We sell to spraying contractors and rice co-ops, and they keep asking for a drone that does small wet paddies where a tractor can't go. I'd like us to build our own battery multirotor crop sprayer, about 200 a year. It should carry 10 litres (10 kg) and put down 15 litres a hectare on a 4 m swath, at 4 m/s or faster. Many of them spray wettable powders, so it mustn't block easily, and it mustn't drip once it's shut off. If a motor quits with the tank full, it has to come down under control.

Flight power is 44.4 V, from two of the 22.2 V, 16 Ah packs that our customers already charge. Each is 195 x 75 x 65 mm, weighs 1.9 kg and has a QS8 plug. One charge has to cover a full tank and the way home, so 8 minutes in the air. Dry, with batteries, I want it at 16 kg or less, because people carry it along the banks. It travels in a small van, in a space 1.6 m square and 0.9 m high, and one person should have it ready to fly in ten minutes with ordinary hand tools.

It'll be wet with chemical mist every day and wiped down, not hosed. Pilots land hard on uneven banks, so count on 2 g with a full tank, coming down on one end of the landing gear. Parts and assembly should stay under $3,000, or we can't match the imports. How you make it and who supplies it is up to you.

---

I budget 14 kg dry, of which the two flight packs and a small pack for the spray system are 4.1 kg. With 10 kg of liquid that makes 24 kg, or 235 N to hold up. The parts as drawn come to nearly 16 kg, though, which raises the hover and landing loads below by about 8% and the currents for them by about 13%. Three cases size the frame: a full hover with one motor dead, a 2 g landing on one end of a skid, and the van.

## Coming down with a dead motor

I start from a 480 mm propeller that gives about 31 N at 5,200 rpm and 56 N at 6,900. Six of them would hover the machine. When one of six alternating rotors stops, though, roll and yaw only balance with the opposite one idle. The last four then need 235 / 4 = 59 N each, which is more than they have, so six would want a larger motor and propeller.

Eight of the same rotors manage it. The pair beside the dead one gives 39 N each, the pair at right angles 45 N, the next pair 19 N and the opposite one 28 N. Lift, roll and yaw all balance. At 45 N a motor needs about 0.96 N m, against 0.9 rated and 1.3 peak, which is enough for a landing. Together the eight give 447 N, 1.9 times the full weight. On a 1.4 m motor circle, neighbouring tips pass 54 mm apart.

A full hover takes 8 x 0.66 N m x 545 rad/s = 2.9 kW at the shafts, and I reckon on 75 A at 44.4 V. The packs in series last 16 Ah / 75 A = 12.8 minutes, or 10 with a fifth kept back.

Each arm is a 30 x 27 mm carbon tube. Peak thrust bends it with 56 N x 467 mm = 26 N m at the socket's mouth, which is 29 MPa. The power leads run inside to a speed controller under the motor, where a finned lid cools it.

## Into a 1.6 m space

With rigid arms the propellers span 1.77 m, too much for the van. Arms that pull off would mean eight sets of leads to part every day. So each arm folds down on a hinge at the hub. At 54 degrees the machine is 1.40 m across the blades, and a blade that points along its arm still clears the ground by 40 mm. A steeper fold would use that up.

In flight, thrust presses the arm's flat tail on a land in its fork: 56 N x 525 mm over a 36.5 mm lever is 0.8 kN. The M5 lock screw therefore carries no thrust; it only keeps the arm from dropping. It is captive, so it can't be lost in a paddy. Two nested disc springs press friction washers with 2 kN and hold a little over 6 N m, against 3.5 N m from the arm's weight, so an arm stays where it is left.

The forks stand between two 3 mm plates, 40 mm apart. Carbon sheet would be stiffer, but the price decides for phenolic laminate: the gap between the plates gives the depth, and each plate mostly sees forces in its own plane.

## Landing on one end

Half the full weight at 2 g is 235 N on a skid. At the skid's end, 284 mm from the leg, that is 67 N m. The leg's 25 degree splay adds 235 N x 230 mm = 54 N m across it at the socket's mouth. Together they make about 86 N m, or 200 MPa in a 25 x 23 mm carbon tube. A 20 x 18 mm tube would see 320 MPa, so I take the 25. Each leg socket is screwed through the lower plate to a clamp that also reaches the upper plate, so both plates share the moment. Foam sleeves on the skids touch the ground first.

## From tank to mist

The tank hangs under the middle of the hub on four M5 screws, which keeps the balance near the centre as it empties. It holds 10.1 litres up to the filler's mouth, and its floor slopes to a sump. At 200 a year I choose rotational moulding in HDPE, because its mould costs far less than one for blow moulding. The packs lie on top under two straps, where they are quick to change.

The brief's rate is 15 l/ha x 4 m x 4 m/s = 1.44 l/min. A pair of pressure nozzles at 3 bar would need holes of about 1 mm, which powders block, and their drop size changes with the flow. I use two spinning discs instead, 76 mm across, where motor speed sets the drops and the metering holes can be 2 mm wide. At 4,000 rpm, flinging 0.72 l/min takes 0.012 kg/s x 419 rad/s x (0.038 m)² = 0.0073 N m, against a rated 0.008.

A bought diaphragm pump gives 1.7 l/min at about 1 bar, which allows 4.7 m/s. Beside each disc a sprung ball shuts below about 0.45 bar. The tank's head there is only 0.025 bar, so it shouldn't drip. The discs hang 1.86 m apart on carbon booms that run out between the arms. For the van a boom slides out of its clamp, and its hose and lead part there.

## Making 200 a year

Forks, arm sockets, motor seats, leg sockets, boom clamps and tees are milled from 6061-T6 bar and anodised; at 400 to 1,600 a year I would rather pay for machine time than for dies. All but the forks clamp stock carbon tubes, and a dowel pin in a notch sets each tube's angle, so motors stand upright without a jig. Propellers are moulded in glass-filled nylon. Elbows and atomiser cups, 400 of each, are printed in nylon powder, which needs no tool for their curved and crossing ways. Screws, hinge pins and the valves' steel parts are stainless; the motors' flux rings are mild steel and painted.

## Leads, assembly and service

A distribution board between the plates feeds eight plugs, one for each arm. The packs' leads are twisted and their sockets stand side by side, which keeps the flight current's field away from the compass on its mast. A 150 A fuse stands on the deck.

Full throttle draws about 180 A, which the fuse and the packs' plugs bear only for a short time, and a fuse that blows in the air stops all eight rotors. So a current sensor on the distribution board reads the whole flight current, and after 5 seconds the flight controller cuts a burst back to 100 A, which the whole circuit carries continuously. That still lifts 1.2 times the full weight. Power rises with thrust to the power 1.5, so a landing with a dead motor takes as much as 8.8 hovering rotors: 75 A x 8.8 / 8 = 83 A.

Motors and arms are built first. The forks, boards and pump go on the lower plate, then the arms, legs, booms and tank. The deck comes ready wired, and its two main lugs are screwed down through a hatch that later, with the battery tray off, gives access to the flight controller. Propellers go on last, before the packs are plugged in. An arm comes off with its pin, lock screw, power plug and signal lead, once the deck is up.

## Against the brief

- **10 litres:** 10.1 up to the filler's mouth as drawn, but not assured. That margin is thin: a wall 0.3 mm over its 3 mm would use it up. The tank must be drawn larger before its mould is made, and moulded tanks are to be measured.
- **15 l/ha at 4 m/s:** the pump's 1.7 l/min is an estimate and allows 4.7 m/s; to be tested, also with the spray pack nearly empty. Above the brief's rate the discs must run slower, since 0.85 l/min each at 4,000 rpm takes 0.0086 N m. Even at the brief's rate under a tenth of the torque is left for air drag, so that has to be worked out or a stronger motor chosen. The 4 m swath is to be tested.
- **Powders and drips:** missed for powders. The metering holes are 2 mm, but the gap round the ball of each shut-off valve is only 0.25 mm and may clog. That is a quarter of the hole I refused in a pressure nozzle. A wider chamber alone wouldn't mend it: the ball sheds 0.45 bar, at which 0.72 l/min needs only about 2 mm², and round a 2.5 mm seat that is again a slit of 0.25 mm. Before release the valve must become one that the line's pressure holds wide open, such as a diaphragm with air behind it. It needs ways of 2 mm or more, also round its tip's neck, where the model has 1 mm, has to stay open at the 0.2 bar that the metering hole holds back, and has to shut against the tank's 0.025 bar. Its diaphragm, its spring and its place on the cup are still to be worked out; the model has the ball valve. Clogging and dripping are to be tested with real mixes.
- **Dead motor, full tank:** the thrust is there, 49 N of 56 even at 26 kg; the controller's handling is to be tested, with the current limit on.
- **8 minutes:** 10 by estimate at 24 kg and 9 at 26 kg, to be tested.
- **16 kg dry:** not shown. Eight arms with their motors come to about 7.6 kg, the packs to 4.1 and the rest to about 4: nearly 16, not the 14 I budgeted. The milled parts must be lightened, and the machine is to be weighed.
- **Van space:** met, 1.40 m square and 0.81 m high with the booms off. These, 0.76 x 0.35 x 0.08 m each, stand in the 0.2 m beside it.
- **Ten minutes:** to be tested. There are eight lock screws, four boom screws, two hoses and two leads.
- **2 g landing:** not shown, and to be drop tested. The 20 x 18 mm skids see about 230 MPa beside their tees, and twice that if one end meets a bank alone. I watch them and the laminate ears at the legs closely: the tubes' strength must come from their supplier, and the ears be worked out, before release.
- **Mist:** to be tested. The hub's sides are open, so the boards need lacquer.
- **$3,000:** not costed; that needs suppliers' prices before release. Laminate plates, the rotationally moulded tank, one arm repeated eight times and few moulds serve it.

Some weak spots stay open. The folded propellers' circles overlap, so blades are turned aside by hand. The folded stop sits close to the pin, and 100 N on an arm's tip puts 8 to 9 kN on it. Pin, socket and fork have to be worked out for that, or the stop moved outward.

design.py (build123d, millimetres) builds the pieces and their assembly, and ends with product, the parts list, where each made piece names the folder of its shop programs. Part 1 of 4:

FILE: design.py
"""Eight-rotor crop sprayer: plate hub, folding arms, hung tank, T legs and two spinning-disc atomisers."""
import functools
import math

from build123d import *


# ---- Screws and small hardware: sizes by thread
PITCH = {2.5: 0.45, 3: 0.5, 4: 0.7, 5: 0.8, 6: 1, 8: 1.25}
CLEAR = {2.5: 2.9, 3: 3.4, 4: 4.5, 5: 5.5, 6: 6.6}  # ISO 273 medium
CAP_HEAD = {3: (5.5, 2.5), 4: (7, 3), 5: (8.5, 4)}  # ISO 4762: across, key
BUTTON_HEAD = {2.5: (4.7, 1.4, 1.5), 3: (5.7, 1.65, 2), 4: (7.6, 2.2, 2.5), 5: (9.5, 2.75, 3)}  # ISO 7380: across, high, key
LOCK_NUT = {3: (5.5, 2.4, 4), 6: (10, 5.2, 7)}  # ISO 10511: across, hexagon, high
CONICAL_WASHER = {4: (9, 4.3, 1), 5: (11, 5.3, 1.2)}  # DIN 6796, pressed flat: across, bore, thick
LEAD_IN = 0.5

# ---- Hub: two plates with the arm forks between them
ARMS = 8
ARM_ANGLES = [360 / ARMS * (k + 0.5) for k in range(ARMS)]
SIDE_ANGLES = [-90, 90]
PLATE_T = 3
HUB_GAP = 40
LOWER_Z = 565  # underside of the lower plate
FLOOR_Z = LOWER_Z + PLATE_T
UPPER_Z = FLOOR_Z + HUB_GAP
DECK_Z = UPPER_Z + PLATE_T
HUB_FLAT = 172  # from the middle to the edge at an arm
PLATE_CORNER_R = 6
ROUTED_R = 2  # inside corners of the plates
EAR_REACH, LOWER_EAR_W, UPPER_EAR_W = 207, 50, 24  # both plates' ears take the legs' moment
FORK_HOLE_D = 3.2  # ISO 273 fine: the screws set each arm's bearing
FILLER_NOTCH_R = 33  # room for the cap and a funnel
TAIL_NOTCH_W, TAIL_NOTCH_DEEP = 21.4, 38
HATCH_D = 140  # over the flight controller and the main terminals
ACCESS_D = 11  # over the screws of tank and pump
VENT_D, VENT_RADIUS = 30, 104  # lightening holes

# ---- Arm fold; the origin of fork and socket is the hinge pin
PIN_RADIUS = 180
PIN_UP = 9
PIN_Z = FLOOR_Z + PIN_UP
PIN_D, PIN_PLAY, PIN_L = 8, 0.04, 40  # shoulder screw ISO 7379, hardened: 100 N on a folded arm's tip puts 8.5 kN on it
PIN_HEAD_D, PIN_HEAD_H, PIN_THREAD_L, PIN_NECK_D, PIN_NECK_W = 13, 5.5, 11, 4.6, 2.6
DIHEDRAL = 4
FOLD = 54  # a blade that points along its arm stays 40 over the ground
STOWED = 40  # the blades' angle to a folded arm
THRUST_WASHER_D, THRUST_WASHER_T, THRUST_RECESS = 13, 1.5, 0.5
HEAD_W = 20
FORK_W = 38.1
FORK_PLAY = 0.4  # all on the side of the pressure sleeve
FORK_INSIDE = HEAD_W + 2 * (THRUST_WASHER_T - THRUST_RECESS) + FORK_PLAY
# The pin's nut draws two nested disc springs to 2 kN, and a keyed sleeve passes that to the thrust washers. At a friction of 0.3 they hold 6.3 N m
# against the 3.5 N m of the arm's weight: an arm stays where it is left, and 15 N at the motor lifts it off the folded stop
PRESSURE_D, PRESSURE_AF, PRESSURE_HEAD_T, PRESSURE_PROUD = 12.5, 12.7, 2.5, 1
PRESSURE_Y = (FORK_INSIDE - FORK_PLAY) / 2
PRESSURE_L = FORK_W / 2 + PRESSURE_PROUD - PRESSURE_Y
PIN_GRIP = FORK_W + PRESSURE_PROUD
KEYWAY_BACK, KEYWAY_DEEP, KEYWAY_PLAY, KEYWAY_R = -8.5, 2, 0.1, 3.5
CONE_D, CONE_BORE, CONE_T, CONE_RISE, CONE_SQUEEZE = 16, 8.2, 0.9, 0.35, 0.25  # disc spring DIN 2093 A 16
CONE_SEAT_T, NUT_WASHER_T = 0.5, 1.6
FORK_BACK, FORK_WALL = -44, -30
FORK_TOP = HUB_GAP - PIN_UP
FORK_SHOULDER = HUB_FLAT - PIN_RADIUS
FORK_FLOOR_T = 6
FORK_POCKET_R = 5
FORK_WINDOW_AT, FORK_WINDOW = (-20, 11), (18, 20)
FORK_SCREWS = [(x, y) for x in (-39, -13) for y in (-15.3, 15.3)]
FORK_THREAD_DEEP = 6.5
FORK_WAY, FORK_WAY_R, FORK_LEAD_Z = (21, 13), 3.5, 3.5  # lined, it passes the arm's XT60 plug
LEAD_HOLE_D = 12
LINER_PLAY, LINER_WALL, LINER_RIM, LINER_FLANGE_T, FORK_LINER_L, SOCKET_LINER_L = 0.1, 1, 1.5, 1, 15, 22
LAND_Z = 19  # the flat stop that thrust presses the tail on
LOCK_X, LOCK_L, LOCK_THREAD_L, LOCK_WAIST_D = -36.5, 20, 7, 3.7  # captive screw DIN 7964
LOCK_POCKET_DEEP = 7.5  # takes the screw's thread; the tapped tail above it keeps the screw
LOCK_INSERT_L, LOCK_INSERT_SUNK = 8, 0.3
KNUCKLE_R = 7.5
TOE_L = 8.5  # meets the fork's floor when folded
TAIL_END, TAIL_T, TAIL_ROOT_R = -43, 11, 5
SOCKET_SHOULDER, SOCKET_FLOOR, SOCKET_END = 10, 13, 58
SOCKET_PINCH = (32, 50)
SOCKET_SLIT_END = 20
TUBE_UP = 12  # the arm's axis above the pin

# ---- Slit sleeves that clamp the tubes
SLEEVE_WALL = 2
CLAMP_PLAY = 0.1  # on tubes ground to h9
LUG_H, LUG_W, LUG_R = 9, 14, 2  # beyond the bore
PINCH_UP, PINCH_SEAT, PINCH_BORE_D, PINCH_L = 4.5, 7, 6.35, 16
SLIT_W = 2.4
KEY_D, KEY_L, KEY_PRESS, KEY_AT, KEY_INSIDE = 3, 8, 0.02, 3, 0.5  # a dowel pin near each sleeve's floor clocks its tube
NOTCH_W, NOTCH_L = 3.1, 6  # in both ends of the tube, in line: a motor stands upright within 0.4 degrees

# ---- Arm and motor seat; the seat's origin is on the tube's axis, under the motor
ARM_D, ARM_BORE = 30, 27
MOTOR_X = 525  # from the hinge pin: a motor circle of 1400
SEAT_W, SEAT_TOP, SEAT_BOTTOM = 38.1, 21, -18
SEAT_MOUTH, SEAT_BACK, SEAT_FLOOR, SEAT_FRONT = -52, -26, -20, 36
SEAT_PINCH = (-45, -33)
SEAT_EDGE = 2.5
SEAT_LEAD_D = 25
BAY_BACK, BAY_FRONT, BAY_W, BAY_R, DECK_T = -17, 30, 34, 5, 4  # the controller's bay
PHASE_X, PHASE_HOLE_D = 21, 9
ARM_L = MOTOR_X + SEAT_FLOOR - SOCKET_FLOOR
LID_T, FIN_H, FIN_T, FIN_PITCH, FINS = 2, 4, 1.5, 5, 5
LID_BACK = SEAT_BACK + 0.5
LID_SCREWS = [(x, y) for x in (-21.5, 32.5) for y in (-15, 15)]
LID_THREAD_DEEP = 5.5
ESC_SIZE = (44, 28, 10)
ESC_X = (BAY_BACK + BAY_FRONT) / 2
ESC_INLET, BULLET_PITCH = (8, 11, 6), 5.4  # its two power sockets face the tube
BULLET_D, BULLET_GRIP_D, BULLET_Z = 3.5, 4.6, ESC_SIZE[2] - 4 + ESC_INLET[2] / 2  # the plugs pass the socket's liner
LAMP_D, LAMP_L, LAMP_WALL = 22, 15, 2.2
LAMP_HOLE_D, LAMP_SPIGOT_L = 20, 5

# ---- Outrunner 5215
MOTOR_D = 60
BASE_D, BASE_T = 56, 6
PILOT_D, PILOT_H = 20, 2
MOTOR_PCD = 32
BASE_VENT_RADIUS, BASE_VENT_W, BASE_VENT_ARC = PHASE_X, PHASE_HOLE_D, 36
TOWER_D, TOWER_FOOT_D, TOWER_TOP, TOWER_BORE = 22, 26, 32, 14
BEARING_BORE, BEARING_D, BEARING_W = 8, 16, 5  # 688
BEARING_INNER_D, BEARING_OUTER_BORE = 10.6, 11
BEARING_PRESS = 0.014  # the lower seat, N7
BEARING_SLIP = 0.02  # the upper seat: its bearing comes in on the shaft and is set with retaining compound, so that no pressing force passes its balls
SHIM_D, SHIM_T = 10.5, 1  # picked in steps of 0.1 to set the end play
STATOR_D, STATOR_H, STATOR_Z, SLOTS = 52, 15, 12, 24
YOKE_D, TOOTH_W, SHOE_T, SLOT_MOUTH = 31, 2.6, 1.4, 1.6
COIL_IN, COIL_OUT, COIL_HEAD = 16.5, 24.3, 3.5
AIR_GAP, MAGNET_T, POLES = 0.4, 2, 28
RING_BORE = STATOR_D + 2 * (AIR_GAP + MAGNET_T)
RING_Z = 8
BOND = 0.06  # on the diameter of a bonded seat
BELL_Z = TOWER_TOP + SHIM_T
BELL_RIM_H, BELL_WEB_T, BELL_CROWN_D, BELL_SKIRT_BORE = 1.5, 4, 53, 53.5
BELL_VENTS, BELL_VENT_RADIUS, BELL_VENT_W, BELL_VENT_ARC = 6, 21, 8, 26
BELL_BORE = BEARING_BORE - 0.03  # pressed on the shaft
PROP_Z = 42
SHAFT_END, COLLAR_D, COLLAR_H = -3, 9.98, 4
CIRCLIP_GROOVE_D, CIRCLIP_GROOVE_W, CIRCLIP_T = 7.6, 0.9, 0.8  # DIN 471 8 x 0.8
RELIEF_D, RELIEF_W = 7.6, 1.3

# ---- Propeller 19 x 7: 31 N at 5200 rpm in a full hover, 56 N at 6900
PROP_HUB_D, PROP_HUB_T, PROP_BORE, PROP_SCREW_X = 30, 4.5, 10, 10
BLADE = [  # radius, chord, thickness, blade angle, share of the thickness above the chord
    (9, 21, 4.2, 0, 0.5), (15, 22, 4.2, 0, 0.5), (24, 25, 4.2, 4, 0.55), (40, 33, 4.1, 15, 0.7), (62, 43, 3.9, 21, 0.85), (92, 47, 3.5, 17, 0.85),
    (130, 43, 3.0, 12.5, 0.85), (168, 36, 2.5, 9.5, 0.85), (202, 28, 2.0, 8, 0.85), (226, 20, 1.7, 7, 0.85), (240, 10, 1.4, 6.5, 0.85)]
NOSE_LAND, TAIL_LAND = 1.0, 0.6
PROP_CAP_D, PROP_CAP_T, PROP_CAP_BORE = 30, 1.9, 6
PROP_HEADINGS = [100, 60, 130, 80, 75, 12, 112, 12]

# ---- Legs and skids; a leg's origin is where its axis meets the lower plate
LEG_D, LEG_BORE = 25, 23
LEG_Y, SPLAY = 183, 25
WEDGE_W, WEDGE_L = 38.1, 20
LEG_FLOOR, LEG_SOCKET_END, LEG_PINCH, LEG_SLIT_END = 10, 62, (40, 54), 26
LEG_SCREW_X = (-9, 14)
LEG_SCREWS = [(x, y) for x in LEG_SCREW_X for y in (-14.5, 14.5)]
LEG_THREAD_DEEP = 9
LEG_L = 583
SKID_D, SKID_BORE, SKID_L = 20, 18, 562
FOAM_D, FOAM_L, FOAM_GAP = 30, 131.5, 2
SKID_Z = FOAM_D / 2
LEG_REACH = (LOWER_Z - SKID_Z) / math.cos(math.radians(SPLAY))
TEE_W, TEE_D, TEE_END = 31.75, 25, 54  # a landing of 2 g on the skid's end puts 67 N m and 65 MPa on it
TEE_SLIT_END, TEE_PINCH, SKID_BOND = 21, (32, 46), 0.1
TEE_FLOOR = LEG_REACH - LEG_FLOOR - LEG_L
PRINT_PLAY = 0.2
PLUG_HEAD, PLUG_DEEP, PLUG_SKIN = 3, 11, 1.2
ANTENNA_D, ANTENNA_L, ANTENNA_AT, ANTENNA_OFF = 8, 100, 165, 30  # inboard of each leg, under the tank
HOLDER_L, HOLDER_WALL, HOLDER_WEB = 12, 2, 4

# ---- Spray booms
BOOM_D, BOOM_BORE, BOOM_L = 20, 18, 710
CLAMP_W, CLAMP_BACK, CLAMP_FRONT, CLAMP_FLANGE_T, CLAMP_WEB_W = 38.1, -16, 21, 6, 25  # from the leg's origin
CLAMP_FLOOR, CLAMP_SLIT_END, CLAMP_PINCH, CLAMP_END = 24, 31, (42, 56), 63
CLAMP_WAY_D, CLAMP_HEAD_D = 16, 8
BOOM_UP = 13
BOOM_Z = FLOOR_Z + BOOM_UP
BOOM_START = LEG_Y + CLAMP_FLOOR
ELBOW_D, ELBOW_FLOOR, ELBOW_L, ELBOW_WAY_D = 26, 13, 40, 14
UNION_X, UNION_REACH, BOOM_PLUG_X = 240, 18, 230  # hose and lead part here, and a boom comes off for the van
DROP_Y = BOOM_START + BOOM_L + ELBOW_FLOOR
DROP_L = 239
BOOM_WAVES, BOOM_WAVE_L, BOOM_WAVE_H = 20, 30, 6  # the lead's slack in the tube, which lets its plug come out of the mouth
TIE_STATIONS = (380, 590, 800)
TIE_W, TIE_T = 3.6, 1.2

# ---- Atomiser; its origin is the motor's front face
CAN_D, CAN_L, CAN_CAP_L, CAN_TABS, CAN_BOSS_D, CAN_BOSS_H, CAN_SCREW_X = 27.7, 37.8, 5.5, 5, 10, 2, 8  # 385 motor
CAN_TAB_X, CAN_TAB, FLAG, FLAG_UP = 9.1, (0.4, 2.8), (5, 5, 8), 1  # insulated flag terminals on its tabs
SPINDLE_D, SPINDLE_L = 2.3, 12
FLAT_Z, FLAT_L, FLAT_DEEP = 7, 3.4, 0.3  # stops short of the shaft's end, so that a slack hub stays on
CUP_D, CUP_BORE, CUP_H, CUP_FLOOR, CUP_WEB, CUP_HEAD_D = 32, 28.4, 57, 8, 2.5, 5.4
CUP_SCREW_Z = CUP_H - 4
FEED_X, FEED_D, FEED_BORE, FEED_WAY_Z, FEED_END = 9.5, 5.5, 3, -4.5, -15  # from the valve through the cup's floor into the disc's well
TOP_T, TOP_SPIGOT_L, TOP_STUB_L, TOP_BORE = 3, 7.5, 20, 14
ATOMISER_Z = BOOM_Z - ELBOW_FLOOR - DROP_L - TOP_T - CUP_H
DISC_D, DISC_T, DISC_RIM_W, DISC_RIM_H = 76, 2, 5, 2
DISC_Z, DISC_SLOTS, DISC_SLOT_W = -21, 36, 2.4
WELL_D, WELL_LIP_D, WELL_DEEP, WELL_FLOOR, WELL_ANGLE = 36, 27, 3.5, 3.5, 60
DISC_FACE = WELL_FLOOR + WELL_DEEP
HUB_AF, HUB_L, HUB_PILOT_D, HUB_PILOT_L, HUB_THREAD_L, HUB_SCREW_L = 7.938, 16.5, 5.5, 1.8, 6.3, 3
DRIVE_SLOT, DRIVE_SLOT_DEEP = (14, 8), 1.5  # takes the hub's hexagon
HUB_Z = DISC_Z + WELL_FLOOR - DRIVE_SLOT_DEEP
DISC_WASHER_T = 0.8
# Anti-drip valve beside the cup
VALVE_X, VALVE_EAR_D, VALVE_EAR_H = 23, 15, 10
VALVE_D, VALVE_H, VALVE_CHAMBER_D, VALVE_CHAMBER_L, VALVE_THREAD_L, VALVE_WAY_D = 11, 28, 5, 24, 14.5, 2.5
BARB_D, BARB_L, BARB_RIDGE_D = 5, 14, 5.6
TIP_HEAD_AF, TIP_HEAD_H, TIP_L, TIP_ORIFICE_D, TIP_WAY_D = 9.525, 4, 21, 2, 2.5
TIP_RELIEF_D, TIP_RELIEF_W = 4.6, 5
BALL_D = 4.5
BALL_Z = VALVE_CHAMBER_L + (VALVE_CHAMBER_D - VALVE_WAY_D) / 2 / math.tan(math.radians(59)) - math.sqrt(BALL_D**2 - VALVE_WAY_D**2) / 2
SPRING_D, SPRING_WIRE, SPRING_COILS, SPRING_PRELOAD = 3.8, 0.3, 9, 1.2
SPRING_Z = TIP_L - CUP_FLOOR
SPRING_L = round(BALL_Z - math.sqrt(BALL_D**2 - (SPRING_D - 2 * SPRING_WIRE) ** 2) / 2 - SPRING_Z, 2)

# ---- Tank, in the product's heights
TANK_WALL = 3
TANK_BOTTOM, TANK_PARTING, TANK_TOP, SUMP_HALF = 383, 516, 540, 20
TANK_PROFILE = [  # half length, height, radius there
    (0, TANK_BOTTOM, 0), (SUMP_HALF, TANK_BOTTOM, 6), (26, 403, 8), (80, 418, 90), (120, 444, 90), (156, 476, 14),
    (174, 526.5, 8), (148, 528.5, 8), (136, TANK_TOP, 10), (0, TANK_TOP, 0)]
TANK_SQUARENESS = 0.55  # the share of each end that is straight
TANK_BELLY, TANK_BELLY_END = 28, 184  # how much wider than long the bowl is, and the half length at which that ends
FILLER_X, SPOUT_TOP = 176, TANK_TOP - 1  # the filler opens at the roof, so that the air leaves by it
SPOUT = [(144, 13, 478), (FILLER_X, 31.5, TANK_PARTING), (FILLER_X, 31, SPOUT_TOP)]  # middle, radius, height
SPOUT_FLARE, SPOUT_ROOT, SPOUT_BLEND = 28, 55, 2  # its flanks open into the tank
FILLER_HOLE_D, OUTLET_HOLE_D = 44, 18
BREATHER_HOLE_D, BREATHER_D, BREATHER_H, BREATHER_BARB = 8, 14, 4, 0.4  # in the cap, above the liquid
NECK_FLANGE_D, NECK_FLANGE_T, NECK_D, NECK_PITCH, NECK_BORE, NECK_H = 53, 3, 48, 2, 40, 15
NECK_RELIEF_D, NECK_RELIEF_W = 45, 3
CAP_D, CAP_H, CAP_TOP_T = 57, 15, 3
CAP_FLUTES, CAP_FLUTE_D, CAP_FLUTE_DEEP = 12, 8, 1.2
CAP_RELIEF_D, CAP_RELIEF_W = 49, 4
GASKET_T, GASKET_SQUEEZE = 2, 0.3
CAP_Z = SPOUT_TOP + NECK_H + GASKET_T - GASKET_SQUEEZE + CAP_TOP_T - CAP_H
HANGERS = [(x, y) for x in (-82, 82) for y in (-82, 82)]
BOSS_FLANGE_D, BOSS_FLANGE_T, BOSS_D, BOSS_HOLE_DEEP = 30, 3, 16, 10
BOSS_H = LOWER_Z - TANK_TOP
INSERT_D, INSERT_L = 6, 8
OUTLET_D, OUTLET_H, OUTLET_SPIGOT_L = 27, 8, 4
G14_D, G14_PITCH, G14_CORE, G14_L = 13.16, 1.337, 11.8, 7  # ISO 228 G1/4
STRAINER_D, STRAINER_H, STRAINER_WALL, STRAINER_SPIGOT_L = 11, 30, 1.2, 6  # passes the outlet's thread

# ---- Liquid line
HOSE_D, HOSE_BORE = 8, 5
PORT_D, PORT_DEEP, PORT_GRIP = 13, 12, 0.06  # push-in ports
DRAIN_DROP, DRAIN_REACH, DRAIN_BORE = 15, 24, 8
LINE_Z = 557
PUMP_X, PUMP_Z = -166, 548
PUMP_HEAD, PUMP_HEAD_L, PUMP_HEAD_Y, PUMP_MOTOR_D, PUMP_END = 34, 30, -27, 31, 44
PUMP_SCREWS = (-20, 20)
PUMP_LEAD_X = PUMP_X + 16
PUMP_INLET_X, PUMP_INLET_DROP, PUMP_OUTLET_X = -24, 20, 33
METER_X, METER_SIZE, METER_REACH = -56, (22, 26, 15), 21
BRANCH_REACH = 20
HOSE_BESIDE = 28  # passes the leg socket
HOSE_ON_BOOM = (BOOM_D + HOSE_D) / 2 * math.sqrt(0.5)

# ---- Packs and their tray
PACK_SIZE, PACK_X = (195, 75, 65), 12
SPRAY_PACK_SIZE, SPRAY_PACK_X = (140, 44, 28), 26
STRAP_W, STRAP_T, STRAP_PULL, STRAP_STATIONS = 20, 1.5, 0.2, (-15, 67)
TRAY_POST_H, TRAY_T, PAD_T = 8, 2, 2
TRAY_Z = DECK_Z + TRAY_POST_H
PACK_Z = TRAY_Z + TRAY_T + PAD_T
TRAY_L, TRAY_W = PACK_SIZE[0] + 3, 2 * PACK_SIZE[1]
TRAY_SCREWS = [(PACK_X + x, y) for x in (-62, 83) for y in (-82, 82)]
TRAY_EAR_W, TRAY_WINDOW, TRAY_WINDOW_PITCH = 14, (40, 44), (60, 72)

# ---- GPS mast
GPS_X, GPS_TOP = -130, 812
PUCK_D, PUCK_H = 58, 10
MAST_D, MAST_BORE = 6, 4
MAST_PIN_D, MAST_PIN_L, MAST_PIN_AT = 2, 10, 6  # from each end; with the puck's peg they set the compass's heading
PEG_D, PEG_L, PEG_X = 3, 2, 18
FOOT_D, FOOT_T, FOOT_PCD, FOOT_BOSS_D, FOOT_H, FOOT_FLOOR = 28, 5, 20, 12, 24, 4
DISH_D, DISH_T, DISH_BOSS_D, DISH_H = 44, 2, 11, 14
DISH_Z = GPS_TOP - PUCK_H - DISH_H
MAST_L = GPS_TOP - PUCK_H - DISH_T - DECK_Z - FOOT_FLOOR
BUSH_AT, BUSH_HOLE_D, BUSH_BORE, BUSH_D, BUSH_FLANGE_T, BUSH_BARB = (-155, 0), 12, 9.8, 14.5, 1.2, 0.5

# ---- Electronics between the plates
SPACER_H, SPACER_D = 5, 6
BOARD_Z = FLOOR_Z + SPACER_H
BOARD_HOLE_D = 3.2
PDB_FLAT, PDB_T = 62, 2
PDB_SCREWS = [(x, y) for x in (-34, 34) for y in (-34, 34)]
PDB_INLETS, PDB_INLET_D = {"red": (-7.5, 46), "black": (7.5, 46)}, 6  # screw terminals under the hatch
TERMINAL_D, TERMINAL_H, TERMINAL_SPIGOT_L = 9, 6, 2.5  # they hold the lugs' barrels clear of the board's plus copper
LUG_T, LUG_BARREL_D, LUG_BARREL = 1.5, 7, (7, 19)
PDB_TAP_Y = -52  # to the power module
SENSOR_AT, SENSOR_SIZE, SENSOR_TAP_X = (-7.5, 30), (14, 18, 7), 7  # between the plus terminal and the eight sockets; its lead leaves beside the power module's
PDB_SOCKET_PINS = 52.5
SHELF_POST_H, SHELF_SIZE, SHELF_T = 12, 80, 2
SHELF_Z = BOARD_Z + PDB_T + SHELF_POST_H
FC_SIZE, FC_PAD_T = (72, 48, 15), 3
FC_Z = SHELF_Z + SHELF_T + FC_PAD_T
DRIVER_X, DRIVER_BACK, DRIVER_FRONT, DRIVER_W, DRIVER_T = -107, -35, 25, 56, 1.6  # the board's origin, and its edges from there
DRIVER_INLET_Y, DRIVER_PLUG_X, DRIVER_OUTLET_X, DRIVER_OUTLET_PITCH, VH_PITCH = 22, 20, -21.5, 12, 3.96
DRIVER_SCREWS = [(x, y) for x in (DRIVER_BACK + 4.5, DRIVER_FRONT - 4.5) for y in (-23.5, 23.5)]
RECEIVER_ANGLE, RECEIVER_RADIUS, RECEIVER_SIZE = -135, 150, (24, 40, 10)
MODULE_AT, MODULE_SIZE = (0, -138), (42, 26, 12)
XT60 = (16, 8.4, 16)  # width, thickness, length of a body
XT60_PITCH, XT60_PIN_D = 7.2, 2.7
XT30 = (10.2, 5.2, 12)
QS8, QS8_PITCH = (26, 13, 18), 13
POLARITY = {"red": 1, "black": -1}  # along a power plug's x: minus lies at the keyed side
FUSE_Y, FUSE_SIZE, FUSE_SCREWS, FUSE_STUD_PITCH, FUSE_STUD_D, FUSE_STUD_L = 153, (68, 24, 22), (-28, 28), 30, 11, 14  # MIDI, on the deck beside the packs
PLUG_NOSE, PLUG_GRIP, PLUG_PRESS, PANEL_FLANGE_T, PANEL_EAR = 7, 10, 0.05, 4, 5
PACK_SOCKETS = [(12, 108), (-12, 108)]  # side by side and head to tail, so that the flight current makes no loop under the compass
SPRAY_SOCKET = (-101, 42)

UP = (Align.CENTER, Align.CENTER, Align.MIN)
DOWN = (Align.CENTER, Align.CENTER, Align.MAX)


# ================================================================ sketches that several pieces share
def polar(radius, angle):
    return radius * math.cos(math.radians(angle)), radius * math.sin(math.radians(angle))


def turn(point, angle):
    """A point of a plane, turned anticlockwise about its origin."""
    c, s = polar(1, angle)
    return point[0] * c - point[1] * s, point[0] * s + point[1] * c


def half_section(*points):
    """The (radius, z) outline of a turned piece."""
    with BuildSketch(Plane.XZ) as outline:
        with BuildLine():
            Polyline(*points, close=True)
        make_face()
    return outline.sketch


def ring_section(bore, outside, z0, z1):
    return half_section((bore / 2, z0), (outside / 2, z0), (outside / 2, z1), (bore / 2, z1))


def octagon(flat):
    with BuildSketch() as outline:
        RegularPolygon(flat, ARMS, major_radius=False)
    return outline.sketch


def kidneys(radius, width, arc, count):
    with BuildSketch() as slots:
        for k in range(count):
            SlotArc(Edge.make_circle(radius, start_angle=360 / count * k - arc / 2, end_angle=360 / count * k + arc / 2), width)
    return slots.sketch


def sleeve_outline(tube):
    """Section of a slit sleeve, with its lug upward."""
    radius, corner = tube / 2 + SLEEVE_WALL, (LUG_W / 2, tube / 2 + LUG_H)
    flank = polar(radius, math.degrees(math.atan2(corner[1], corner[0]) - math.acos(radius / math.hypot(*corner))))
    with BuildSketch() as outline:
        with BuildLine():
            Polyline(flank, corner, (-corner[0], corner[1]), (-flank[0], flank[1]))
            ThreePointArc((-flank[0], flank[1]), (0, -radius), flank)
        make_face()
        fillet(outline.vertices().group_by(Axis.Y)[-1], LUG_R)
    return outline.sketch


def clamp_cutter(tube, floor, mouth, slit_end, stations):
    """Bore, slit and pinch screw holes of a sleeve along +x, with its lug upward."""
    radius, height = (tube + CLAMP_PLAY) / 2, tube / 2 + PINCH_UP
    with BuildPart() as cutter:
        with BuildSketch():
            Polygon((floor, 0), (mouth, 0), (mouth, radius + LEAD_IN), (mouth - LEAD_IN, radius), (floor, radius), align=None)
        revolve(axis=Axis.X)
        with BuildSketch(Plane.XY.offset(tube / 2 - 3)):
            with Locations((mouth, 0)):
                SlotOverall(2 * (mouth - slit_end), SLIT_W)
        extrude(amount=LUG_H + 4)
        for x in stations:
            with Locations(Plane((x, 0, height), z_dir=(0, 1, 0))):
                Cylinder(3 / 2, tube, align=DOWN)
                Cylinder(CLEAR[3] / 2, PINCH_SEAT, align=UP)
                with Locations((0, 0, PINCH_SEAT)):
                    Cylinder(PINCH_BORE_D / 2, tube / 2, align=UP)
    return cutter.part


def key_hole(floor):
    """For the pin that clocks a tube along +x; it stands upward."""
    with BuildPart() as hole:
        with Locations((floor + KEY_AT, 0, 0)):
            Cylinder((KEY_D - KEY_PRESS) / 2, ARM_D, align=UP)
    return hole.part


def keyed_outline(width, thickness):
    """A power plug's section: two corners are cut off, so that it goes in one way only."""
    with BuildSketch() as outline:
        Rectangle(width, thickness)
        chamfer(outline.vertices().group_by(Axis.X)[0], thickness / 4)
    return outline.sketch


# ================================================================ hub
def fork_holes():
    return [turn((PIN_RADIUS + x, y), angle) for angle in ARM_ANGLES for x, y in FORK_SCREWS]


def leg_holes():
    return [turn((LEG_Y + x, y), angle) for angle in SIDE_ANGLES for x, y in LEG_SCREWS]


def ear_holes():
    return [turn((LEG_Y + x, 0), angle) for angle in SIDE_ANGLES for x in LEG_SCREW_X]


def pump_holes():
    return [(PUMP_X, y) for y in PUMP_SCREWS]


def fuse_holes():
    return [(x, FUSE_Y) for x in FUSE_SCREWS]


def panel_holes(at, size):
    return [(at[0], at[1] + way * (size[0] / 2 + PANEL_EAR)) for way in (-1, 1)]


def foot_holes():
    return [polar(FOOT_PCD / 2, 60 + 120 * k) for k in range(3)]


def lower_plate_holes():
    boards = PDB_SCREWS + [(DRIVER_X + x, y) for x, y in DRIVER_SCREWS]
    return {FORK_HOLE_D: fork_holes(), CLEAR[3]: boards, CLEAR[4]: leg_holes() + pump_holes(), CLEAR[5]: HANGERS}


def upper_plate_holes():
    panels = [hole for at in PACK_SOCKETS for hole in panel_holes(at, QS8)] + panel_holes(SPRAY_SOCKET, XT60)
    return {FORK_HOLE_D: fork_holes(), CLEAR[3]: TRAY_SCREWS + panels + [(GPS_X + x, y) for x, y in foot_holes()], CLEAR[4]: ear_holes() + fuse_holes(),
            ACCESS_D: HANGERS + pump_holes(), FUSE_STUD_D + 0.5: [(way * FUSE_STUD_PITCH / 2, FUSE_Y) for way in (-1, 1)]}


def make_lower_plate():
    with BuildPart() as plate:
        with BuildSketch() as outline:
            add(octagon(HUB_FLAT))
            Rectangle(LOWER_EAR_W, 2 * EAR_REACH)
            with Locations((FILLER_X, 0)):
                Circle(FILLER_NOTCH_R, mode=Mode.SUBTRACT)
            fillet(outline.vertices(), PLATE_CORNER_R)
            with Locations((VENT_RADIUS, 0), (0, VENT_RADIUS), (0, -VENT_RADIUS)):
                Circle(VENT_D / 2, mode=Mode.SUBTRACT)
        extrude(amount=PLATE_T)
        for d, places in lower_plate_holes().items():
            with Locations(*places):
                Hole(d / 2)
        with Locations((PUMP_LEAD_X, 0)):  # pump and flow meter leads
            Hole(BUSH_HOLE_D / 2)
    return plate.part


def make_upper_plate():
    with BuildPart() as plate:
        with BuildSketch() as outline:
            add(octagon(HUB_FLAT))
            Rectangle(UPPER_EAR_W, 2 * EAR_REACH)
            with Locations((FILLER_X, 0)):
                Circle(FILLER_NOTCH_R, mode=Mode.SUBTRACT)
            fillet(outline.vertices(), PLATE_CORNER_R)
            with PolarLocations(HUB_FLAT, ARMS, ARM_ANGLES[0]):
                RectangleRounded(2 * TAIL_NOTCH_DEEP, TAIL_NOTCH_W, ROUTED_R, mode=Mode.SUBTRACT)
            Circle(HATCH_D / 2, mode=Mode.SUBTRACT)
            with Locations((0, -VENT_RADIUS - VENT_D / 2)):
                Circle(VENT_D / 2, mode=Mode.SUBTRACT)
            for places, size in ((PACK_SOCKETS, QS8), ([SPRAY_SOCKET], XT60)):
                with Locations(*places):
                    RectangleRounded(size[1] + 0.6, size[0] + 0.6, ROUTED_R, mode=Mode.SUBTRACT)
        extrude(amount=PLATE_T)
        for d, places in upper_plate_holes().items():
            with Locations(*places):
                Hole(d / 2)
        with Locations(BUSH_AT):
            Hole(BUSH_HOLE_D / 2)
    return plate.part


def make_battery_tray():
    with BuildPart() as tray:
        with BuildSketch() as outline:
            with Locations((PACK_X, 0)):
                Rectangle(TRAY_L, TRAY_W)
            for x, y in TRAY_SCREWS[1::2]:
                with Locations((x, 0)):
                    Rectangle(TRAY_EAR_W, 2 * y + TRAY_EAR_W)
            fillet(outline.vertices(), 2 * ROUTED_R)
            with Locations((PACK_X, 0)):
                with GridLocations(*TRAY_WINDOW_PITCH, 3, 2):
                    RectangleRounded(*TRAY_WINDOW, PLATE_CORNER_R, mode=Mode.SUBTRACT)
        extrude(amount=TRAY_T)
        with Locations(*TRAY_SCREWS):
            Hole(CLEAR[3] / 2)
    return tray.part


def make_battery_pad():
    with BuildPart() as pad:
        with BuildSketch():
            RectangleRounded(PACK_SIZE[0], TRAY_W, PLATE_CORNER_R)
            with GridLocations(*TRAY_WINDOW_PITCH, 3, 2):
                RectangleRounded(*TRAY_WINDOW, PLATE_CORNER_R, mode=Mode.SUBTRACT)
        extrude(amount=PAD_T)
    return pad.part


def make_controller_shelf():
    with BuildPart() as shelf:
        with BuildSketch():
            RectangleRounded(SHELF_SIZE, SHELF_SIZE, PLATE_CORNER_R)
            Circle(VENT_D / 2, mode=Mode.SUBTRACT)
        extrude(amount=SHELF_T)
        with Locations(*PDB_SCREWS):
            Hole(CLEAR[3] / 2)
    return shelf.part


def make_controller_pad():
    with BuildPart() as pad:
        with BuildSketch():
            RectangleRounded(FC_SIZE[0] - 4, FC_SIZE[1] - 4, PLATE_CORNER_R)
            Circle(VENT_D / 2, mode=Mode.SUBTRACT)
        extrude(amount=FC_PAD_T)
    return pad.part


def make_distribution_board():
    with BuildPart() as board:
        extrude(octagon(PDB_FLAT), PDB_T)
        with Locations(*PDB_SCREWS):
            Hole(BOARD_HOLE_D / 2)
        with Locations(*PDB_INLETS.values()):
            Hole(PDB_INLET_D / 2)
        with PolarLocations(PDB_SOCKET_PINS, ARMS, ARM_ANGLES[0]):
            with GridLocations(0, XT60_PITCH, 1, 2):
                Hole(XT60_PIN_D / 2)
    return board.part


def make_spray_board():
    with BuildPart() as board:
        with Locations(((DRIVER_BACK + DRIVER_FRONT) / 2, 0)):
            Box(DRIVER_FRONT - DRIVER_BACK, DRIVER_W, DRIVER_T, align=UP)
        with Locations(*DRIVER_SCREWS):
            Hole(BOARD_HOLE_D / 2)
    return board.part


# ================================================================ arm
def fork_cheek():
    """Side outline of the fork: flat on both plates, with a round nose about the pin."""
    corner = (FORK_SHOULDER, FORK_TOP)
    nose = polar(PIN_UP, math.degrees(math.atan2(corner[1], corner[0]) - math.acos(PIN_UP / math.hypot(*corner))))
    with BuildSketch() as cheek:
        with BuildLine():
            Polyline(nose, corner, (FORK_BACK, FORK_TOP), (FORK_BACK, -PIN_UP), (0, -PIN_UP))
            ThreePointArc((0, -PIN_UP), (PIN_UP, 0), nose)
        make_face()
        with Locations(FORK_WINDOW_AT):
            RectangleRounded(*FORK_WINDOW, FORK_POCKET_R, mode=Mode.SUBTRACT)
    return cheek.sketch


def fork_keyway():
    """Holds the pressure sleeve's hexagon, on the outside of the cheek at +y."""
    with BuildSketch(Plane.XZ.offset(-FORK_W / 2)) as keyway:
        with Locations((KEYWAY_BACK, 0)):
            RectangleRounded(PIN_UP + KEYWAY_R + 1 - KEYWAY_BACK, PRESSURE_AF + KEYWAY_PLAY, KEYWAY_R, align=(Align.MIN, Align.CENTER))
    return keyway.sketch


def fork_way(inset=0):
    with BuildSketch() as way:
        RectangleRounded(FORK_WAY[0] - 2 * inset, FORK_WAY[1] - 2 * inset, FORK_WAY_R - inset)
    return way.sketch


def make_fork():
    inside, flare = FORK_INSIDE / 2, 2 * LEAD_IN
    with BuildPart() as fork:
        extrude(Plane.XZ * fork_cheek(), FORK_W / 2, both=True)
        with BuildSketch(Plane.XY.moved(Pos(0, FORK_PLAY / 2))):
            slot = [(-KNUCKLE_R, inside), (PIN_UP - flare, inside), (PIN_UP + flare, inside + 2 * flare)]
            Polygon(*[(x, -y) for x, y in slot], *slot[::-1], align=None)
        extrude(amount=HUB_GAP, both=True, mode=Mode.SUBTRACT)
        with BuildSketch(Plane.XY.moved(Pos(0, FORK_PLAY / 2, FORK_FLOOR_T - PIN_UP))):
            RectangleRounded(-2 * FORK_WALL, FORK_INSIDE, FORK_POCKET_R)
        extrude(amount=HUB_GAP, mode=Mode.SUBTRACT)
        with Locations((0, FORK_PLAY / 2, LAND_Z)):
            Box(-3 * FORK_BACK, FORK_INSIDE, HUB_GAP, align=UP, mode=Mode.SUBTRACT)
        extrude(fork_keyway(), KEYWAY_DEEP, dir=(0, -1, 0), mode=Mode.SUBTRACT)
        with Locations(Plane.XZ.offset(FORK_W / 2)):
            CounterSinkHole(PIN_D / 2, PIN_D / 2 + LEAD_IN, counter_sink_angle=90)
        with Locations(Plane.XZ):
            Cylinder(PRESSURE_D / 2, FORK_W, align=DOWN, mode=Mode.SUBTRACT)
        extrude(Plane.YZ.offset(FORK_BACK) * Pos(0, FORK_LEAD_Z) * fork_way(), FORK_WALL + FORK_POCKET_R - FORK_BACK, dir=(1, 0, 0), mode=Mode.SUBTRACT)
        with Locations((LOCK_X, 0, LAND_Z)):
            Cylinder(8 / 2, LAND_Z - FORK_LEAD_Z, align=DOWN, mode=Mode.SUBTRACT)
        for z in (FORK_TOP, -PIN_UP):
            with Locations(*[(x, y, z) for x, y in FORK_SCREWS]):
                Hole(3 / 2, FORK_THREAD_DEEP)
    return fork.part


def make_fork_liner():
    """Guards the leads in the fork's back wall; its flange stands on z = 0."""
    with BuildPart() as liner:
        extrude(fork_way(-LINER_RIM), LINER_FLANGE_T)
        extrude(fork_way(LINER_PLAY), -FORK_LINER_L)
        extrude(fork_way(LINER_PLAY + LINER_WALL), FORK_LINER_L, both=True, mode=Mode.SUBTRACT)
    return liner.part


def make_pressure_sleeve():
    """Slides in the fork's cheek and presses the thrust washer with its end, which lies on z = 0."""
    r, bore, c = (PRESSURE_D - PIN_PLAY) / 2, PIN_D / 2, 0.3
    with BuildPart() as sleeve:
        revolve(half_section((0, 0), (r - c, 0), (r, c), (r, PRESSURE_L), (0, PRESSURE_L)))
        extrude(Pos(0, 0, PRESSURE_L) * hexagon(PRESSURE_AF), -PRESSURE_HEAD_T)
        revolve(half_section((0, 0), (bore + c, 0), (bore, c), (bore, PRESSURE_L - c), (bore + c, PRESSURE_L), (0, PRESSURE_L)), mode=Mode.SUBTRACT)
    return sleeve.part


def socket_head():
    """Side outline of the socket's head. Its tail is level with the hub when the arm stands at its dihedral."""
    level = lambda point: turn(point, -DIHEDRAL)
    heel, toe = (level(turn(point, FOLD)) for point in ((-KNUCKLE_R, 0), (-KNUCKLE_R, -TOE_L)))
    root, ramp = level((-KNUCKLE_R, LAND_Z)), level((2 - KNUCKLE_R, LAND_Z + TAIL_T))
    with BuildSketch() as head:
        with BuildLine():
            Polyline(heel, toe, (SOCKET_SHOULDER, toe[1]), (SOCKET_SHOULDER, TUBE_UP + ARM_D / 2 + LUG_H), ramp,
                     level((TAIL_END, LAND_Z + TAIL_T)), level((TAIL_END, LAND_Z)), root, level((-KNUCKLE_R, 0)))
            ThreePointArc(level((-KNUCKLE_R, 0)), level(turn((-KNUCKLE_R, 0), FOLD / 2)), heel)
        make_face()
        for corner in (root, ramp):
            fillet(head.vertices().sort_by_distance((*corner, 0))[0], TAIL_ROOT_R)
        fillet([v for v in head.vertices() if v.X < LOCK_X], 1)
    return head.sketch


def make_arm_socket():
    with BuildPart() as socket:
        extrude(Plane.XZ * socket_head(), HEAD_W / 2, both=True)
        extrude(Plane.YZ.offset(SOCKET_SHOULDER) * Pos(0, TUBE_UP) * sleeve_outline(ARM_D), SOCKET_END - SOCKET_SHOULDER, dir=(1, 0, 0))
        with Locations((0, 0, TUBE_UP)):
            add(clamp_cutter(ARM_D, SOCKET_FLOOR, SOCKET_END, SOCKET_SLIT_END, SOCKET_PINCH), mode=Mode.SUBTRACT)
            add(key_hole(SOCKET_FLOOR), mode=Mode.SUBTRACT)
        with Locations(Plane((SOCKET_FLOOR, 0, TUBE_UP), z_dir=(1, 0, 0))):
            Cylinder(LEAD_HOLE_D / 2, SOCKET_FLOOR + 2 * KNUCKLE_R, align=DOWN, mode=Mode.SUBTRACT)
        for side in (Plane.XZ, Plane.XZ.reverse()):
            with Locations(side.offset(HEAD_W / 2 - THRUST_RECESS)):
                Cylinder((THRUST_WASHER_D + 0.1) / 2, THRUST_RECESS, align=UP, mode=Mode.SUBTRACT)
                Cylinder(PIN_D / 2, HEAD_W, align=DOWN, mode=Mode.SUBTRACT)
                Cone(PIN_D / 2, PIN_D / 2 + 0.3, 0.3, align=DOWN, mode=Mode.SUBTRACT)
        with Locations(Rot(0, DIHEDRAL, 0) * Pos(LOCK_X, 0, LAND_Z)):
            Hole(5 / 2)
            Cylinder(CLEAR[5] / 2, LOCK_POCKET_DEEP, align=UP, mode=Mode.SUBTRACT)
    return socket.part


def make_liner(hole, length):
    """Flanged nylon bush that guards leads where they pass through aluminium."""
    r, bore, flange, c = (hole - LINER_PLAY) / 2, hole / 2 - LINER_WALL, hole / 2 + LINER_RIM, 0.3
    with BuildPart() as liner:
        revolve(half_section((bore, c - length), (bore + c, -length), (r - c, -length), (r, c - length), (r, 0), (flange, 0), (flange, LINER_FLANGE_T),
                             (bore + c, LINER_FLANGE_T), (bore, LINER_FLANGE_T - c)))
    return liner.part


def make_tube(d, bore, length):
    """Stock tube, from z = 0 upward."""
    with BuildPart() as tube:
        revolve(ring_section(bore, d, 0, length))
    return tube.part


def make_notched_tube(d, bore, length):
    """Stock tube with a notch for a key in each end, both toward -x."""
    with BuildPart() as tube:
        add(make_tube(d, bore, length))
        with BuildSketch(Plane.YZ):
            with Locations((0, 0), (0, length)):
                SlotOverall(2 * NOTCH_L, NOTCH_W, rotation=90)
        extrude(amount=-d, mode=Mode.SUBTRACT)
    return tube.part


def motor_holes():
    return [polar(MOTOR_PCD / 2, 45 + 90 * k) for k in range(4)]


def seat_section():
    with BuildSketch() as section:
        with Locations((0, SEAT_BOTTOM)):
            Rectangle(SEAT_W, SEAT_TOP - SEAT_BOTTOM, align=(Align.CENTER, Align.MIN))
        chamfer(section.vertices().group_by(Axis.Y)[-1], SEAT_EDGE)
    return section.sketch


def make_motor_seat():
    with BuildPart() as seat:
        extrude(Plane.YZ.offset(SEAT_BACK) * seat_section(), SEAT_FRONT - SEAT_BACK, dir=(1, 0, 0))
        extrude(Plane.YZ.offset(SEAT_MOUTH) * Rot(0, 0, 180) * sleeve_outline(ARM_D), SEAT_BACK - SEAT_MOUTH, dir=(1, 0, 0))
        with Locations(Rot(0, 180, 0)):
            add(clamp_cutter(ARM_D, -SEAT_FLOOR, -SEAT_MOUTH, -BAY_BACK - SLIT_W, [-x for x in SEAT_PINCH]), mode=Mode.SUBTRACT)
        with Locations(Rot(0, 0, 180)):
            add(key_hole(-SEAT_FLOOR), mode=Mode.SUBTRACT)
        with BuildSketch(Plane.XY.offset(SEAT_TOP - DECK_T)):
            with Locations((ESC_X, 0)):
                RectangleRounded(BAY_FRONT - BAY_BACK, BAY_W, BAY_R)
        extrude(amount=2 * SEAT_BOTTOM, mode=Mode.SUBTRACT)
        with Locations(Plane.YZ):
            Cylinder(SEAT_LEAD_D / 2, -SEAT_MOUTH, align=DOWN, mode=Mode.SUBTRACT)
            Cylinder(LAMP_HOLE_D / 2, SEAT_FRONT, align=UP, mode=Mode.SUBTRACT)
        with BuildSketch(Plane.XY.offset(SEAT_TOP)):
            Circle((PILOT_D + 0.1) / 2)
            with Locations(*motor_holes()):
                Circle(CLEAR[4] / 2)
            with Locations((PHASE_X, 0)):
                Circle(PHASE_HOLE_D / 2)
        extrude(amount=-DECK_T, mode=Mode.SUBTRACT)
        with Locations(*[(x, y, SEAT_BOTTOM) for x, y in LID_SCREWS]):
            Hole(3 / 2, LID_THREAD_DEEP)
    return seat.part


def make_controller_lid():
    """Closes the bay and cools the speed controller; its fins point up here, and down on the arm."""
    middle, length = (LID_BACK + SEAT_FRONT) / 2, SEAT_FRONT - LID_BACK
    with BuildPart() as lid:
        with Locations((middle, 0, 0)):
            Box(length, SEAT_W, LID_T, align=UP)
            with GridLocations(0, FIN_PITCH, 1, FINS):
                Box(length, FIN_T, LID_T + FIN_H, align=UP)
        with Locations(*LID_SCREWS):
            Hole(CLEAR[3] / 2)
    return lid.part


def make_lamp_dome():
    r, spigot, draft = LAMP_D / 2, (LAMP_HOLE_D - 0.1) / 2, 0.1
    crown, hollow = r - draft, r - draft - LAMP_WALL - 0.4
    straight = LAMP_L - crown
    with BuildPart() as dome:
        with BuildSketch(Plane.XZ):
            with BuildLine():
                Polyline((hollow, straight), (hollow + 2 * draft, -LAMP_SPIGOT_L), (spigot - draft, -LAMP_SPIGOT_L), (spigot, 0), (r, 0), (crown, straight))
                RadiusArc((0, LAMP_L), (crown, straight), crown)
                Line((0, LAMP_L), (0, straight + hollow))
                RadiusArc((0, straight + hollow), (hollow, straight), hollow)
            make_face()
        revolve()
    return dome.part


def make_speed_controller():
    with BuildPart() as esc:
        with BuildSketch():
            RectangleRounded(*ESC_SIZE[:2], BAY_R)
        extrude(amount=ESC_SIZE[2] - 4)
        with Locations(*[Location((-ESC_SIZE[0] / 2 + 12, y, ESC_SIZE[2] - 4), (0, 90, 0)) for y in (-9.5, 9.5)]):
            Cylinder(4, 14)  # capacitors
        with Locations((ESC_INLET[0] / 2, 0, BULLET_Z)):
            Box(*ESC_INLET)
        with Locations(*[Location((0, way * BULLET_PITCH / 2, BULLET_Z), (0, 90, 0)) for way in (-1, 1)]):
            Cylinder((BULLET_D - PLUG_PRESS) / 2, PLUG_NOSE, align=UP, mode=Mode.SUBTRACT)
    return esc.part


def make_bullet_plug():
    with BuildPart() as plug:
        Cylinder(BULLET_GRIP_D / 2, PLUG_GRIP, align=UP)
        Cylinder(BULLET_D / 2, PLUG_NOSE - 1, align=DOWN)
    return plug.part


# ================================================================ motor and propeller
def make_motor_base():
    lower, upper, c = (BEARING_D - BEARING_PRESS) / 2, (BEARING_D + BEARING_SLIP) / 2, LEAD_IN
    with BuildPart() as base:
        revolve(half_section(
            (lower + c, -PILOT_H), (PILOT_D / 2 - c, -PILOT_H), (PILOT_D / 2, c - PILOT_H), (PILOT_D / 2, 0), (BASE_D / 2 - c, 0), (BASE_D / 2, c),
            (BASE_D / 2, BASE_T - c), (BASE_D / 2 - c, BASE_T), (TOWER_FOOT_D / 2, BASE_T), (TOWER_FOOT_D / 2, STATOR_Z), ((TOWER_D - BOND) / 2, STATOR_Z),
            ((TOWER_D - BOND) / 2, TOWER_TOP - c), ((TOWER_D - BOND) / 2 - c, TOWER_TOP), (upper + c, TOWER_TOP), (upper, TOWER_TOP - c), (upper, TOWER_TOP - BEARING_W),
            (TOWER_BORE / 2, TOWER_TOP - BEARING_W), (TOWER_BORE / 2, BEARING_W), (lower, BEARING_W), (lower, c - PILOT_H)))
        extrude(kidneys(BASE_VENT_RADIUS, BASE_VENT_W, BASE_VENT_ARC, 4), BASE_T, dir=(0, 0, 1), mode=Mode.SUBTRACT)
        with Locations(*motor_holes()):
            Hole(4 / 2)
    return base.part


@functools.cache
def make_stator_core():
    with BuildPart() as core:
        with BuildSketch(Plane.XY.offset(STATOR_Z)):
            Circle(STATOR_D / 2)
            Circle(STATOR_D / 2 - SHOE_T, mode=Mode.SUBTRACT)
            with PolarLocations(STATOR_D / 2, SLOTS, 180 / SLOTS):
                Rectangle(4 * SHOE_T, SLOT_MOUTH, mode=Mode.SUBTRACT)
            with PolarLocations(YOKE_D / 2 - 1, SLOTS):
                Rectangle((STATOR_D - YOKE_D) / 2, TOOTH_W, align=(Align.MIN, Align.CENTER))
            Circle(YOKE_D / 2)
            Circle(TOWER_D / 2, mode=Mode.SUBTRACT)
        extrude(amount=STATOR_H)
    return core.part


def make_stator_winding():
    """One coil round each tooth, linked underneath."""
    half = lambda r: r * math.tan(math.pi / SLOTS) - 0.2
    with BuildPart() as coil:
        with BuildSketch(Plane.XY.offset(STATOR_Z - COIL_HEAD)):
            Polygon((COIL_IN, -half(COIL_IN)), (COIL_OUT, -half(COIL_OUT)), (COIL_OUT, half(COIL_OUT)), (COIL_IN, half(COIL_IN)), align=None)
        extrude(amount=STATOR_H + 2 * COIL_HEAD)
        with Locations((0, 0, STATOR_Z)):
            Box(STATOR_D, TOOTH_W, STATOR_H, align=UP, mode=Mode.SUBTRACT)
    with BuildPart() as winding:
        revolve(ring_section(2 * COIL_IN + 4, 2 * COIL_OUT - 4, STATOR_Z - COIL_HEAD + 0.5, STATOR_Z - 1))
        with PolarLocations(0, SLOTS):
            add(coil.part)
    return winding.part


def make_magnet_ring():
    with BuildPart() as magnets:
        with BuildSketch(Plane.XY.offset(STATOR_Z)):
            Circle((RING_BORE - BOND) / 2)
            Circle(STATOR_D / 2 + AIR_GAP, mode=Mode.SUBTRACT)
            with PolarLocations(STATOR_D / 2 + AIR_GAP, POLES):
                Rectangle(MAGNET_T, 0.8, mode=Mode.SUBTRACT)
        extrude(amount=STATOR_H)
    return magnets.part


def make_flux_ring():
    with BuildPart() as ring:
        revolve(ring_section(RING_BORE, MOTOR_D, RING_Z, BELL_Z))
        chamfer(ring.edges().filter_by(GeomType.CIRCLE), 0.3)
    return ring.part

def make_bell():
    skirt, foot, web, c = (RING_BORE - BOND) / 2, STATOR_Z + STATOR_H, BELL_Z + BELL_WEB_T, LEAD_IN
    with BuildPart() as bell:
        revolve(half_section(
            (BELL_BORE / 2, BELL_Z), (BELL_SKIRT_BORE / 2, BELL_Z), (BELL_SKIRT_BORE / 2, foot), (skirt - c, foot), (skirt, foot + c), (skirt, BELL_Z),
            (MOTOR_D / 2, BELL_Z), (MOTOR_D / 2, BELL_Z + BELL_RIM_H), (BELL_CROWN_D / 2, web), (PROP_HUB_D / 2, web), (PROP_HUB_D / 2, PROP_Z - c),
            (PROP_HUB_D / 2 - c, PROP_Z), (BELL_BORE / 2 + 0.3, PROP_Z), (BELL_BORE / 2, PROP_Z - 0.3)))
        extrude(kidneys(BELL_VENT_RADIUS, BELL_VENT_W, BELL_VENT_ARC, BELL_VENTS), PROP_Z, dir=(0, 0, 1), mode=Mode.SUBTRACT)
        with Locations((-PROP_SCREW_X, 0, PROP_Z), (PROP_SCREW_X, 0, PROP_Z)):
            Hole(3 / 2)
    return bell.part


def make_motor_shaft():
    """Its collar takes the thrust from the bell and centres the propeller."""
    r, groove, c = BEARING_BORE / 2, -SHIM_T - CIRCLIP_GROOVE_W, 0.3
    with BuildPart() as shaft:
        revolve(half_section(
            (0, SHAFT_END), (r - c, SHAFT_END), (r, SHAFT_END + c), (r, groove), (CIRCLIP_GROOVE_D / 2, groove), (CIRCLIP_GROOVE_D / 2, -SHIM_T), (r, -SHIM_T),
            (r, PROP_Z - RELIEF_W), (RELIEF_D / 2, PROP_Z - RELIEF_W), (RELIEF_D / 2, PROP_Z), (COLLAR_D / 2, PROP_Z), (COLLAR_D / 2, PROP_Z + COLLAR_H), (0, PROP_Z + COLLAR_H)))
        chamfer(shaft.edges().sort_by(Axis.Z)[-1], LEAD_IN)
    return shaft.part


def aerofoil(radius, chord, thickness, angle, camber, hand):
    """A blade section. Nose and trailing edge end in small upright lands, on which the mould parts."""
    slope = math.tan(math.radians(angle))
    at = lambda share, rise: Vector(radius, hand * chord * (0.45 - share), chord * (0.45 - share) * slope + rise)
    land = lambda share: (NOSE_LAND + (TAIL_LAND - NOSE_LAND) * share) / 2
    fullness = ((0, 0), (0.08, 0.55), (0.3, 1), (0.65, 0.68), (1, 0))
    faces = [[at(s, way * (land(s) + f * part * (thickness - 2 * land(0.3)))) for s, f in fullness] for way, part in ((1, camber), (-1, 1 - camber))]
    return Wire([Edge.make_spline(faces[0]), Edge.make_line(faces[0][-1], faces[1][-1]), Edge.make_spline(faces[1][::-1]), Edge.make_line(faces[1][0], faces[0][0])])


@functools.cache
def blade(hand):
    return Solid.make_loft([aerofoil(*row, hand) for row in BLADE])


def make_propeller(hand):
    """hand: 1 turns anticlockwise from above, -1 clockwise. z = 0 is the middle of the hub."""
    r, draft = PROP_HUB_D / 2, 0.1
    with BuildPart() as propeller:
        revolve(half_section((0, -PROP_HUB_T / 2), (r - draft, -PROP_HUB_T / 2), (r, 0), (r - draft, PROP_HUB_T / 2), (0, PROP_HUB_T / 2)).rotate(Axis.Z, 90))
        with PolarLocations(0, 2):
            add(blade(hand))
        Hole(PROP_BORE / 2)
        with Locations((-PROP_SCREW_X, 0), (PROP_SCREW_X, 0)):
            Hole(CLEAR[3] / 2)
    return propeller.part


def make_propeller_ccw():
    return make_propeller(1)


def make_propeller_cw():
    return make_propeller(-1)


def make_propeller_cap():
    with BuildPart() as cap:
        Cylinder(PROP_CAP_D / 2, PROP_CAP_T, align=UP)
        Hole(PROP_CAP_BORE / 2)
        with Locations((-PROP_SCREW_X, 0), (PROP_SCREW_X, 0)):
            Hole(CLEAR[3] / 2)
    return cap.part


# ================================================================ legs
LEG_TILT = Rot(0, 90 - SPLAY, 0)  # turns +x down along a leg, and +z outward


def wedge_outline():
    rise = WEDGE_W / 2 * math.tan(math.radians(SPLAY))
    with BuildSketch() as outline:
        Polygon((-rise, -WEDGE_W / 2), (WEDGE_L, -WEDGE_W / 2), (WEDGE_L, WEDGE_W / 2), (rise, WEDGE_W / 2), align=None)
    return outline.sketch


def make_leg_socket():
    with BuildPart() as socket:
        extrude(Plane.XZ * wedge_outline(), WEDGE_W / 2, both=True)
        extrude(Plane.YZ.offset(WEDGE_L) * sleeve_outline(LEG_D), LEG_SOCKET_END - WEDGE_L, dir=(1, 0, 0))
        add(clamp_cutter(LEG_D, LEG_FLOOR, LEG_SOCKET_END, LEG_SLIT_END, LEG_PINCH), mode=Mode.SUBTRACT)
        add(key_hole(LEG_FLOOR), mode=Mode.SUBTRACT)
        with Locations(*[LEG_TILT.inverse() * Pos(x, y) for x, y in LEG_SCREWS]):
            Hole(4 / 2, LEG_THREAD_DEEP)
    return socket.part


def tee_outline():
    """Side outline of the tee's eye, which widens to the section of its sleeve."""
    r = TEE_D / 2
    corners = [(r, LEG_D / 2 + LUG_H), (r, -LEG_D / 2 - SLEEVE_WALL)]
    flanks = [polar(r, 2 * math.degrees(math.atan2(z, x))) for x, z in corners]
    with BuildSketch() as outline:
        with BuildLine():
            Polyline(flanks[1], corners[1], corners[0], flanks[0])
            ThreePointArc(flanks[0], (-r, 0), flanks[1])
        make_face()
    return outline.sketch


def make_skid_tee():
    """The skid passes along y and is bonded in; the leg stands along x, keyed and clamped."""
    with BuildPart() as tee:
        extrude(Plane.XZ * tee_outline(), TEE_W / 2, both=True)
        extrude(Plane.YZ.offset(TEE_D / 2) * sleeve_outline(LEG_D), TEE_END - TEE_D / 2, dir=(1, 0, 0))
        add(clamp_cutter(LEG_D, TEE_FLOOR, TEE_END, TEE_SLIT_END, TEE_PINCH), mode=Mode.SUBTRACT)
        add(key_hole(TEE_FLOOR), mode=Mode.SUBTRACT)
        with Locations(Plane.XZ.reverse().offset(TEE_W / 2)):
            CounterSinkHole((SKID_D + SKID_BOND) / 2, (SKID_D + SKID_BOND) / 2 + LEAD_IN, counter_sink_angle=90)
    return tee.part


def make_antenna_holder():
    """Bonded on a leg at the origin; it holds the antenna a quarter of a wave off the tube."""
    with BuildPart() as holder:
        with BuildSketch():
            Rectangle(ANTENNA_OFF, HOLDER_WEB, align=(Align.MIN, Align.CENTER))
            for x, d in ((0, LEG_D), (ANTENNA_OFF, ANTENNA_D)):
                with Locations((x, 0)):
                    Circle(d / 2 + HOLDER_WALL)
                    Circle((d + PRINT_PLAY) / 2, mode=Mode.SUBTRACT)
        extrude(amount=HOLDER_L)
    return holder.part


def make_antenna():
    with BuildPart() as antenna:
        Cylinder(ANTENNA_D / 2, ANTENNA_L, align=UP)
        fillet(antenna.edges().sort_by(Axis.Z)[-1], 3)
    return antenna.part


def make_skid_sleeve():
    return make_tube(FOAM_D, SKID_D, FOAM_L)


def make_tube_plug():
    with BuildPart() as plug:
        revolve(half_section((0, 0), (SKID_BORE / 2 - PLUG_SKIN, 0), (SKID_BORE / 2 - PLUG_SKIN, -PLUG_DEEP), (SKID_BORE / 2 - LEAD_IN, -PLUG_DEEP),
                             (SKID_BORE / 2, 1 - PLUG_DEEP), (SKID_BORE / 2, 0), (SKID_D / 2, 0), (SKID_D / 2, PLUG_HEAD), (0, PLUG_HEAD)))
        fillet(plug.edges().sort_by(Axis.Z)[-1], 1.5)
    return plug.part
